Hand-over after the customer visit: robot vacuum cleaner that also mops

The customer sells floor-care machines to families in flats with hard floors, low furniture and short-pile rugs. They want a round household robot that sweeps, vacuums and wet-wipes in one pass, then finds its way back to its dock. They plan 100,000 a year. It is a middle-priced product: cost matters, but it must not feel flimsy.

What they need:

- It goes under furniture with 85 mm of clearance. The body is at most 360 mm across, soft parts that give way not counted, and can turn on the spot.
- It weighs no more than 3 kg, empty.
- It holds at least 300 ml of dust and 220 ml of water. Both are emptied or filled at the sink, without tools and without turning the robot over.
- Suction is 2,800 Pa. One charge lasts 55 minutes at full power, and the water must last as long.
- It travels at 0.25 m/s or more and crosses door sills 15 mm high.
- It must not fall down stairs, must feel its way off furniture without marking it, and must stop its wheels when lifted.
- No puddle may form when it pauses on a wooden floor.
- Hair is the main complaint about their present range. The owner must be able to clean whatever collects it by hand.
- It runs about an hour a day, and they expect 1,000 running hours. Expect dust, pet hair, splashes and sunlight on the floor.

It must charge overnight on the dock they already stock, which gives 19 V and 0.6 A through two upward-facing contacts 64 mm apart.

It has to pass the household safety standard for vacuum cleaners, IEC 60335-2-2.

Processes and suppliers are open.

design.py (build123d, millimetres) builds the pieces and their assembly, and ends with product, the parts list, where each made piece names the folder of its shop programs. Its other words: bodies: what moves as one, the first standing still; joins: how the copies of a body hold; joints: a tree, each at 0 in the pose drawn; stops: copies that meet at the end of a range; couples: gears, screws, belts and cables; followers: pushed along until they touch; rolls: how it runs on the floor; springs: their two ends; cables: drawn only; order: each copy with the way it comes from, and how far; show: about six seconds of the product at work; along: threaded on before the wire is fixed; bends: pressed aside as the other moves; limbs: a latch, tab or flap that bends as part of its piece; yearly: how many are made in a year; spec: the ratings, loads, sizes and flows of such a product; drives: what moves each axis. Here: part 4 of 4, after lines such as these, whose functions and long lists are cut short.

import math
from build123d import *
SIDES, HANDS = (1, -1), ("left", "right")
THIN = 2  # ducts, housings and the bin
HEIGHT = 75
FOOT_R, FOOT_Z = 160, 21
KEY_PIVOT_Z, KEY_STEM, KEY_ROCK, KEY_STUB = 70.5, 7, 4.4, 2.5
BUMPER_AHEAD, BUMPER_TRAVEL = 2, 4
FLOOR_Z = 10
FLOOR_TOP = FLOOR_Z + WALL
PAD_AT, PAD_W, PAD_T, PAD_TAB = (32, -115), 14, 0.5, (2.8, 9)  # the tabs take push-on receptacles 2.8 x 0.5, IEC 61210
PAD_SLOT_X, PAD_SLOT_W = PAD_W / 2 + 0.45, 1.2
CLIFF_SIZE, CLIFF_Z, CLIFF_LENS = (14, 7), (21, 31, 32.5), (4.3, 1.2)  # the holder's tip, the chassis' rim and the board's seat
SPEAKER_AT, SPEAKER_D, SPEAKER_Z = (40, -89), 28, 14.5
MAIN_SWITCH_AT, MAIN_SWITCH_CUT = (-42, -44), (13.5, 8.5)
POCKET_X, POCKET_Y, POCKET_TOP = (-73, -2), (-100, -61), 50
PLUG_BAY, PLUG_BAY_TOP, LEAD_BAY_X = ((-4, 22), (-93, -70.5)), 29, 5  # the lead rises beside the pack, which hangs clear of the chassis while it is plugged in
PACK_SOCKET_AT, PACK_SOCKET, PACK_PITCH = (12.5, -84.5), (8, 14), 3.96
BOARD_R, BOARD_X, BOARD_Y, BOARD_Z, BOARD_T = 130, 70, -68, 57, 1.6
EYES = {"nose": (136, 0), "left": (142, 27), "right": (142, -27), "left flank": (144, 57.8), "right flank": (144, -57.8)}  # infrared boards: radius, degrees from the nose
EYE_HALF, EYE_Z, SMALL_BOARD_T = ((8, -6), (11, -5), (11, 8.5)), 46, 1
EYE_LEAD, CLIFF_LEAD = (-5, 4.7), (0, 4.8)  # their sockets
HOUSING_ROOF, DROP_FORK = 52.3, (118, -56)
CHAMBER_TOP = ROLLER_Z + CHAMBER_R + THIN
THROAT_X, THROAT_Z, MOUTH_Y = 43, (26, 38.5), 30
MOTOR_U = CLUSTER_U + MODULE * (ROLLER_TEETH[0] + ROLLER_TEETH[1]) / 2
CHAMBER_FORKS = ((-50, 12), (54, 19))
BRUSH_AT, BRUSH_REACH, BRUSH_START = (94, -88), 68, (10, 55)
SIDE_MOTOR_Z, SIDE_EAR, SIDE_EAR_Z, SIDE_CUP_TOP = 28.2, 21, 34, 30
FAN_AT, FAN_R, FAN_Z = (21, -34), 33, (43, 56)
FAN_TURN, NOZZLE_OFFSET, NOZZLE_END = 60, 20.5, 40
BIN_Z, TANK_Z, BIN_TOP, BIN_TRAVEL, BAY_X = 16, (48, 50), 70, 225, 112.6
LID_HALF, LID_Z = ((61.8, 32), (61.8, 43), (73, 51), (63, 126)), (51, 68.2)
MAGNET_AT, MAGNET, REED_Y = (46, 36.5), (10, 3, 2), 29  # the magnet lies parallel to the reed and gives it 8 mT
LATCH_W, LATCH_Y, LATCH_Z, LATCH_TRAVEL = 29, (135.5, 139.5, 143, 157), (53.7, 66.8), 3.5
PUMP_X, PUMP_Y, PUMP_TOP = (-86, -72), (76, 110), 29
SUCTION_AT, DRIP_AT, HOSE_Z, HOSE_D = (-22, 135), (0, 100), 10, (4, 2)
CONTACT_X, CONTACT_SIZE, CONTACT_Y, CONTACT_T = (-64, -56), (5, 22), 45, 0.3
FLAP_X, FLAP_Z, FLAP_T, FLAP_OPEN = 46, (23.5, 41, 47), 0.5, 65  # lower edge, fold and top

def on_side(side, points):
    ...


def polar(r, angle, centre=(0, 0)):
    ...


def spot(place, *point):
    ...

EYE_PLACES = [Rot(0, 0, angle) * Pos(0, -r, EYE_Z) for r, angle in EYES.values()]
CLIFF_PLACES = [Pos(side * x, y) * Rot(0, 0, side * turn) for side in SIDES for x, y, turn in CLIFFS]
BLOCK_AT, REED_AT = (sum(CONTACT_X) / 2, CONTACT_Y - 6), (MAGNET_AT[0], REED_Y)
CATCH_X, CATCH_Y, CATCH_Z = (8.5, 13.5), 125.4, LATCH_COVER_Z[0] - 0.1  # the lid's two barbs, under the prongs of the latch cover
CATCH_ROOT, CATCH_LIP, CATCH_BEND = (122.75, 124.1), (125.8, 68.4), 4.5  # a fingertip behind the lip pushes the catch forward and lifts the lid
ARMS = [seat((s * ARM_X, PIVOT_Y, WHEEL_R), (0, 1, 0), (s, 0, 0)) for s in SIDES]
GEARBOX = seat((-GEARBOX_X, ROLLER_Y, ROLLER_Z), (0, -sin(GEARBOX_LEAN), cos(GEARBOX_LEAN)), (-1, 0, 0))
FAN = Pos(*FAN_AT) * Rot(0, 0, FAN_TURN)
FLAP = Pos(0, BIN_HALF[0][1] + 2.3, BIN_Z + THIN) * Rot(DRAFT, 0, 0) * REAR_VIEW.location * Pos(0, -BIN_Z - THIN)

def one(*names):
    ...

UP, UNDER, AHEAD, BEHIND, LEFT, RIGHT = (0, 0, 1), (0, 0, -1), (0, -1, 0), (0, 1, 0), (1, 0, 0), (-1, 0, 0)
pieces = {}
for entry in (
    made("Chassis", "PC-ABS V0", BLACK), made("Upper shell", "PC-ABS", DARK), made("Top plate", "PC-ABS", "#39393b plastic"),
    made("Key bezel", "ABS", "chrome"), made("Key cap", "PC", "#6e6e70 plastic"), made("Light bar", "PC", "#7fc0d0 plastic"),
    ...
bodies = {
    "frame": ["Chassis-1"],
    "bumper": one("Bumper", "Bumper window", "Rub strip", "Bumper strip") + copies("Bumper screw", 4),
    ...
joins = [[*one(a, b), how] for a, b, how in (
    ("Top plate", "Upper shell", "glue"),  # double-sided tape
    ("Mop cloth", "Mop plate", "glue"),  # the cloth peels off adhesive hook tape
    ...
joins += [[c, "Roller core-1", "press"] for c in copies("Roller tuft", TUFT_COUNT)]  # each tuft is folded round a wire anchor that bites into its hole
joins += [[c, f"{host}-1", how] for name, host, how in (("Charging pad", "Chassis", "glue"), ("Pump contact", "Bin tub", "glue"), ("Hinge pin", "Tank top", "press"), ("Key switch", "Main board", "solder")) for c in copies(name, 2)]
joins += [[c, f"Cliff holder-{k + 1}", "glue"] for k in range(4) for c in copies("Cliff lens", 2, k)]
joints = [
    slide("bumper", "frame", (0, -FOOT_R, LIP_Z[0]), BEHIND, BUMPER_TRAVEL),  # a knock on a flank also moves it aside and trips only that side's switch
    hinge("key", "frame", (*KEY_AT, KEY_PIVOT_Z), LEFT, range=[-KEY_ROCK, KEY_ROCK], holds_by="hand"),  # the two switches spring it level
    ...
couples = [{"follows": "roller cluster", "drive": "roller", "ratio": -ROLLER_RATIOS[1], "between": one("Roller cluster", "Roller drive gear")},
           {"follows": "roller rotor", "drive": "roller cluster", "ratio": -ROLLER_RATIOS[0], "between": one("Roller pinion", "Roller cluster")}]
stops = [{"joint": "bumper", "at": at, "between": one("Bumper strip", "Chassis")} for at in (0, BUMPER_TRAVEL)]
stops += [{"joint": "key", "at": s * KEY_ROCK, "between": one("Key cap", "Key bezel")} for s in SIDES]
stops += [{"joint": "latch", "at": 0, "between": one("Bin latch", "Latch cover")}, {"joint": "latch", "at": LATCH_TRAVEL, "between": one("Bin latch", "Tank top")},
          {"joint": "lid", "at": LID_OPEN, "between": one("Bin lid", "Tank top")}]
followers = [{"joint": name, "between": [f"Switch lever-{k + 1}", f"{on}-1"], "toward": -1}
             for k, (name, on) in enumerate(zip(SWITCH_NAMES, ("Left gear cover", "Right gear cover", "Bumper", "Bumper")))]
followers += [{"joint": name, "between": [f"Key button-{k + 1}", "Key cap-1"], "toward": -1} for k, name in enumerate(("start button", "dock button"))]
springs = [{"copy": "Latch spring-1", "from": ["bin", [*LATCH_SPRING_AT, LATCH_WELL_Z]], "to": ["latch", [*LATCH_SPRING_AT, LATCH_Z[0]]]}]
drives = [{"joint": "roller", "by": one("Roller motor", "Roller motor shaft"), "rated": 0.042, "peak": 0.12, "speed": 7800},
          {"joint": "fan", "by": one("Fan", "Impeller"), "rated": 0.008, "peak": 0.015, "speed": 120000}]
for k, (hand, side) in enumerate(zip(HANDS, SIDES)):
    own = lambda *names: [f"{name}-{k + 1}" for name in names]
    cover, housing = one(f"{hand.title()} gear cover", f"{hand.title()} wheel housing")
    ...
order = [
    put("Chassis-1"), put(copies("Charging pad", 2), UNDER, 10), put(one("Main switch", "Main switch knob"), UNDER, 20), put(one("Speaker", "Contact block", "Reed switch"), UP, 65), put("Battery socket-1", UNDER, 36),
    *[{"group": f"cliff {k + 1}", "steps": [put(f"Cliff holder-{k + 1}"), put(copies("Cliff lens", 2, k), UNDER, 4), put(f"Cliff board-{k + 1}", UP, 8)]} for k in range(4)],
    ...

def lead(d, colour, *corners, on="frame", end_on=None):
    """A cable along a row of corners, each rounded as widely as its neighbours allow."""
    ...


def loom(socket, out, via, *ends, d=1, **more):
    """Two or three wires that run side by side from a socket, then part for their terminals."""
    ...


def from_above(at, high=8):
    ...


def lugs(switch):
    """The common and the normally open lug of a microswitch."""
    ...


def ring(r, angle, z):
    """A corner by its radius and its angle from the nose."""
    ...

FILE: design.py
# Rails: BAT, 14.4 V, 2.8 A running and 6.2 A with every drive at its limit, from the pack through 10 A plugs, 20 AWG wire, a 7 A fuse and a MOSFET that the main switch works;
#   DOCK, 19 V and 0.6 A from the pads through a 1 A fuse into the MAX1873 charger (0.5 A, then 16.8 V), which starts without the controller;
#   3.3 V and 1 A from the step-down converter, on BAT, for the controller, gyroscope, radio, amplifier, sensors and pump.
# Roller motor (2 A) and side gearmotors (0.5 A): one low-side MOSFET, diode and shunt each, by which the controller sees a jam and stops them; on twin wires.
# Pump (0.1 A): a low-side MOSFET and diode; its twin wires run over the contact block.
# Drop, bump and reed switches: twin wires to inputs. Speaker: class D amplifier.
# Floor sensors: one wire pulses the lamp, one brings the signal back, one is common.
# Motors, switches and speaker come with their leads and plugs on; no plug fits a socket of another voltage.
# The key pauses all drives, the drop switches stop the wheels at full drop, and the main switch cuts the pack off. All cables lie under the covers
LEAD_Z, COLOURS = BOARD_Z + BOARD_T + 2.4, ("red", "black", "white")
PACK_PINS = [(PACK_SOCKET_AT[0], PACK_SOCKET_AT[1] + k * PACK_PITCH) for k in (-1, 0, 1)]
SEAT_Z, FORK_Z = FLOOR_TOP + 1.2, CHAMBER_TOP + 4
cables = [
    *loom("battery", 20, [(-26, -48, 52), (-20, -54, 36), (24, -56, 36), (26, -72, 50)], *[from_above((*at, PLUG_BAY_TOP + 7), 13) for at in PACK_PINS], d=1.6),
    *[lead(1.6, colour, (x, y, PLUG_BAY_TOP - 9), (x, y, 13.2), (2.4, y, 13.2), (2.4, y, 43), (POCKET_X[1] - 1.5, y, 43)) for colour, (x, y) in zip(COLOURS, PACK_PINS)],
    *loom("main switch", 6, [(-76, -92, 53.8), (-54, -57, 53.8)], *[from_above((MAIN_SWITCH_AT[0] + x, MAIN_SWITCH_AT[1], FLOOR_Z + 15), 11) for x in (-2.5, 2.5)]),
    *loom("dock", 7, [(-20, -134, 48), (-23, -111, 40)], *[from_above((s * (PAD_AT[0] - PAD_SLOT_X), PAD_AT[1], FLOOR_Z + PAD_TAB[1]), high) for s, high in ((1, 18), (-1, 10))]),
    *loom("speaker", 5, [(74, -92, 46)], *[from_above((SPEAKER_AT[0] + x, SPEAKER_AT[1] - 9, SPEAKER_Z + 3.8), 14) for x in (1.4, -1.4)]),
    *loom("fan", 9, [(-11, -55, LEAD_Z), (-10, -49.5, 32.5)], *[[spot(FAN, *polar(18, 150 + turn), 32.5)] for turn in (-5, 0, 5)], d=1.2),
    *loom("roller", 30, [(-29, -32, 56)], *[[spot(GEARBOX, MOTOR_U + s * 9.1, 0, z) for z in (-51, -42)] for s in SIDES], d=1.4),
    *loom("pump", 10, [(-25, -42, 54), (-24, -3, 48), (CHAMBER_FORKS[0][0], 3, FORK_Z), (CHAMBER_FORKS[0][0], 20, FORK_Z), (-57, 28.5, 42)],
          *[[(x, 28.5, SEAT_Z + 0.3), (x, BLOCK_AT[1] - 3.5, SEAT_Z)] for x in (-55.5, -58.5)]),
    *[lead(1, colour, (PUMP_X[1] - 0.5, y, BIN_Z - 0.7), (x, y, BIN_Z - 0.7), (x, CONTACT_Y + 10, BIN_Z - 0.4), on="bin") for colour, x, y in zip(("black", "red"), CONTACT_X, (80, 84))],
    *loom("bin", 26, [(52.5, -14, LEAD_Z), (52.8, 12, 60.5), (CHAMBER_FORKS[1][0], 15.5, FORK_Z), (CHAMBER_FORKS[1][0], 23, FORK_Z), (59, REED_Y - 0.5, 40)],
          *[[(59 + s, REED_Y + s - 0.5, SEAT_Z + 0.3), (REED_AT[0] + 6.5, REED_Y + s - 0.5, SEAT_Z)] for s in (0.7, -0.7)]),
]
for (name, (_, angle)), place in zip(EYES.items(), EYE_PLACES):
    side = math.copysign(1, angle)
    via = [ring(142.8, side * 33, 65), ring(142.8, side * 39, 65), ring(138, side * 50, 65)] if "flank" in name else []
    cables += loom(f"{name} eye", 5, via, *[from_above(spot(place, EYE_LEAD[0] + x, EYE_LEAD[1], SMALL_BOARD_T + 4), LEAD_Z - EYE_Z - 5) for x in (-1.25, 0, 1.25)], d=0.9)
for k, (hand, side) in enumerate(zip(HANDS, SIDES)):
    inner, outer = [[spot(place, x, CLIFF_LEAD[1], CLIFF_Z[2] + SMALL_BOARD_T + 4) for x in (-1.25, 0, 1.25)] for place in CLIFF_PLACES[2 * k:2 * k + 2]]
    fork_x, fork_y = DROP_FORK
    cables += [
        *loom(f"{hand} wheel", 12, on_side(side, [(50, -55, 40), (60, -54.5, 24)]), *[[spot(ARMS[k], -9, v, z) for z in (-48, -37.5)] for v in (2, 0, -2)], d=1.2, end_on=f"{hand} arm"),
        *loom(f"{hand} brush", 5, [], *[[(side * (BRUSH_AT[0] + x - 4), BRUSH_AT[1] + y, 61.5), (side * (BRUSH_AT[0] + x), BRUSH_AT[1], SIDE_MOTOR_Z + 32.5)] for x, y in ((10, 9 * side), (-10, 0))]),
        *loom(f"{hand} drop", 8, on_side(side, [(92, -68, 62), (fork_x - 9, fork_y, 60), (fork_x + 9, fork_y, 60), (143, -48, 64)]), *[from_above(at, 7) for at in lugs(k)]),
        *loom(f"{hand} bump", 6, [ring(136, side * 19.5, 41), ring(137, side * 28.5, 41), ring(145.5, side * 32, 41)], *[from_above(at, 8) for at in lugs(2 + k)]),
        *loom(f"{hand} inner cliff", 6, [ring(135, side * 13.5, 49)], *map(from_above, inner), d=0.9),
        *loom(f"{hand} outer cliff", 4.5, on_side(side, [(77.6, -99, 47), (77.6, -66, 43), (103, -67, 42.5)]), *[from_above(at, 5) for at in outer], d=0.9)]

product = {
    "name": "Robot vacuum cleaner with mop",
    "yearly": 100000,
    "pieces": pieces, "bodies": bodies, "joins": joins, "joints": joints, "stops": stops, "couples": couples, "followers": followers, "springs": springs, "drives": drives,
    "limbs": [
        {"name": "lid catch", "of": "Bin lid-1", "box": [[-CATCH_X[1] - 0.5, CATCH_ROOT[0] - 1, LID_Z[0] + THIN + 0.1], [CATCH_X[1] + 0.5, CATCH_Y + 2, BIN_TOP]],
         "at": [0, sum(CATCH_ROOT) / 2, LID_Z[0] + THIN], "axis": LEFT, "range": [0, CATCH_BEND]},
        {"name": "inlet flap", "of": "Inlet flap-1", "box": [[-FLAP_X - 1, FLAP_Z[0] - 1, -1], [FLAP_X + 1, FLAP_Z[1], FLAP_T + 1]], "at": spot(FLAP, 0, FLAP_Z[1], FLAP_T / 2), "axis": LEFT, "range": [0, FLAP_OPEN]}],
    "bends": [one("Leaf spring", "Bumper")],
    "rolls": {"along": AHEAD, "wheels": [["left wheel", "Tyre-1"], ["right wheel", "Tyre-2"], ["caster roller", "Caster roller-1"]]},
    "cables": cables,
    "order": order,
    "show": [
        {"move": {"key": KEY_ROCK}, "seconds": 0.3}, {"move": {"key": 0, "inlet flap": FLAP_OPEN}, "light": True, "seconds": 0.3},
        {"move": {"roll": 300, "left brush": 1440, "right brush": 1440, "roller": 3600, "fan": 7200}, "seconds": 2.4, "steady": True},
        {"move": {"bumper": BUMPER_TRAVEL}, "seconds": 0.2},
        {"move": {"bumper": 0, "roll": 200, "left brush": 2160, "right brush": 2160, "roller": 5400, "fan": 10800, "caster": 180}, "seconds": 1},
        {"move": {"latch": LATCH_TRAVEL, "inlet flap": 0}, "seconds": 0.3}, {"move": {"bin": BIN_TRAVEL}, "seconds": 1}, {"move": {"lid catch": CATCH_BEND}, "seconds": 0.1}, {"move": {"lid": 120}, "seconds": 0.8}],
    "spec": {"size": [2 * FOOT_R, 2 * FOOT_R, HEIGHT], "grams": 2620, "volts": 14.4, "watts": 40, "run_hours": 0.92, "flows": [
        {"of": "air", "bar": 0.028, "in": [0, MOUTH_Y - 4, sum(THROAT_Z) / 2], "out": spot(FAN, NOZZLE_END + 30, -NOZZLE_OFFSET, sum(FAN_Z) / 2), "open": {"inlet flap": FLAP_OPEN}},
        {"of": "water", "bar": 0, "in": [*SUCTION_AT, BIN_Z + 5], "out": [*DRIP_AT, HOSE_Z - 3]}]},
}
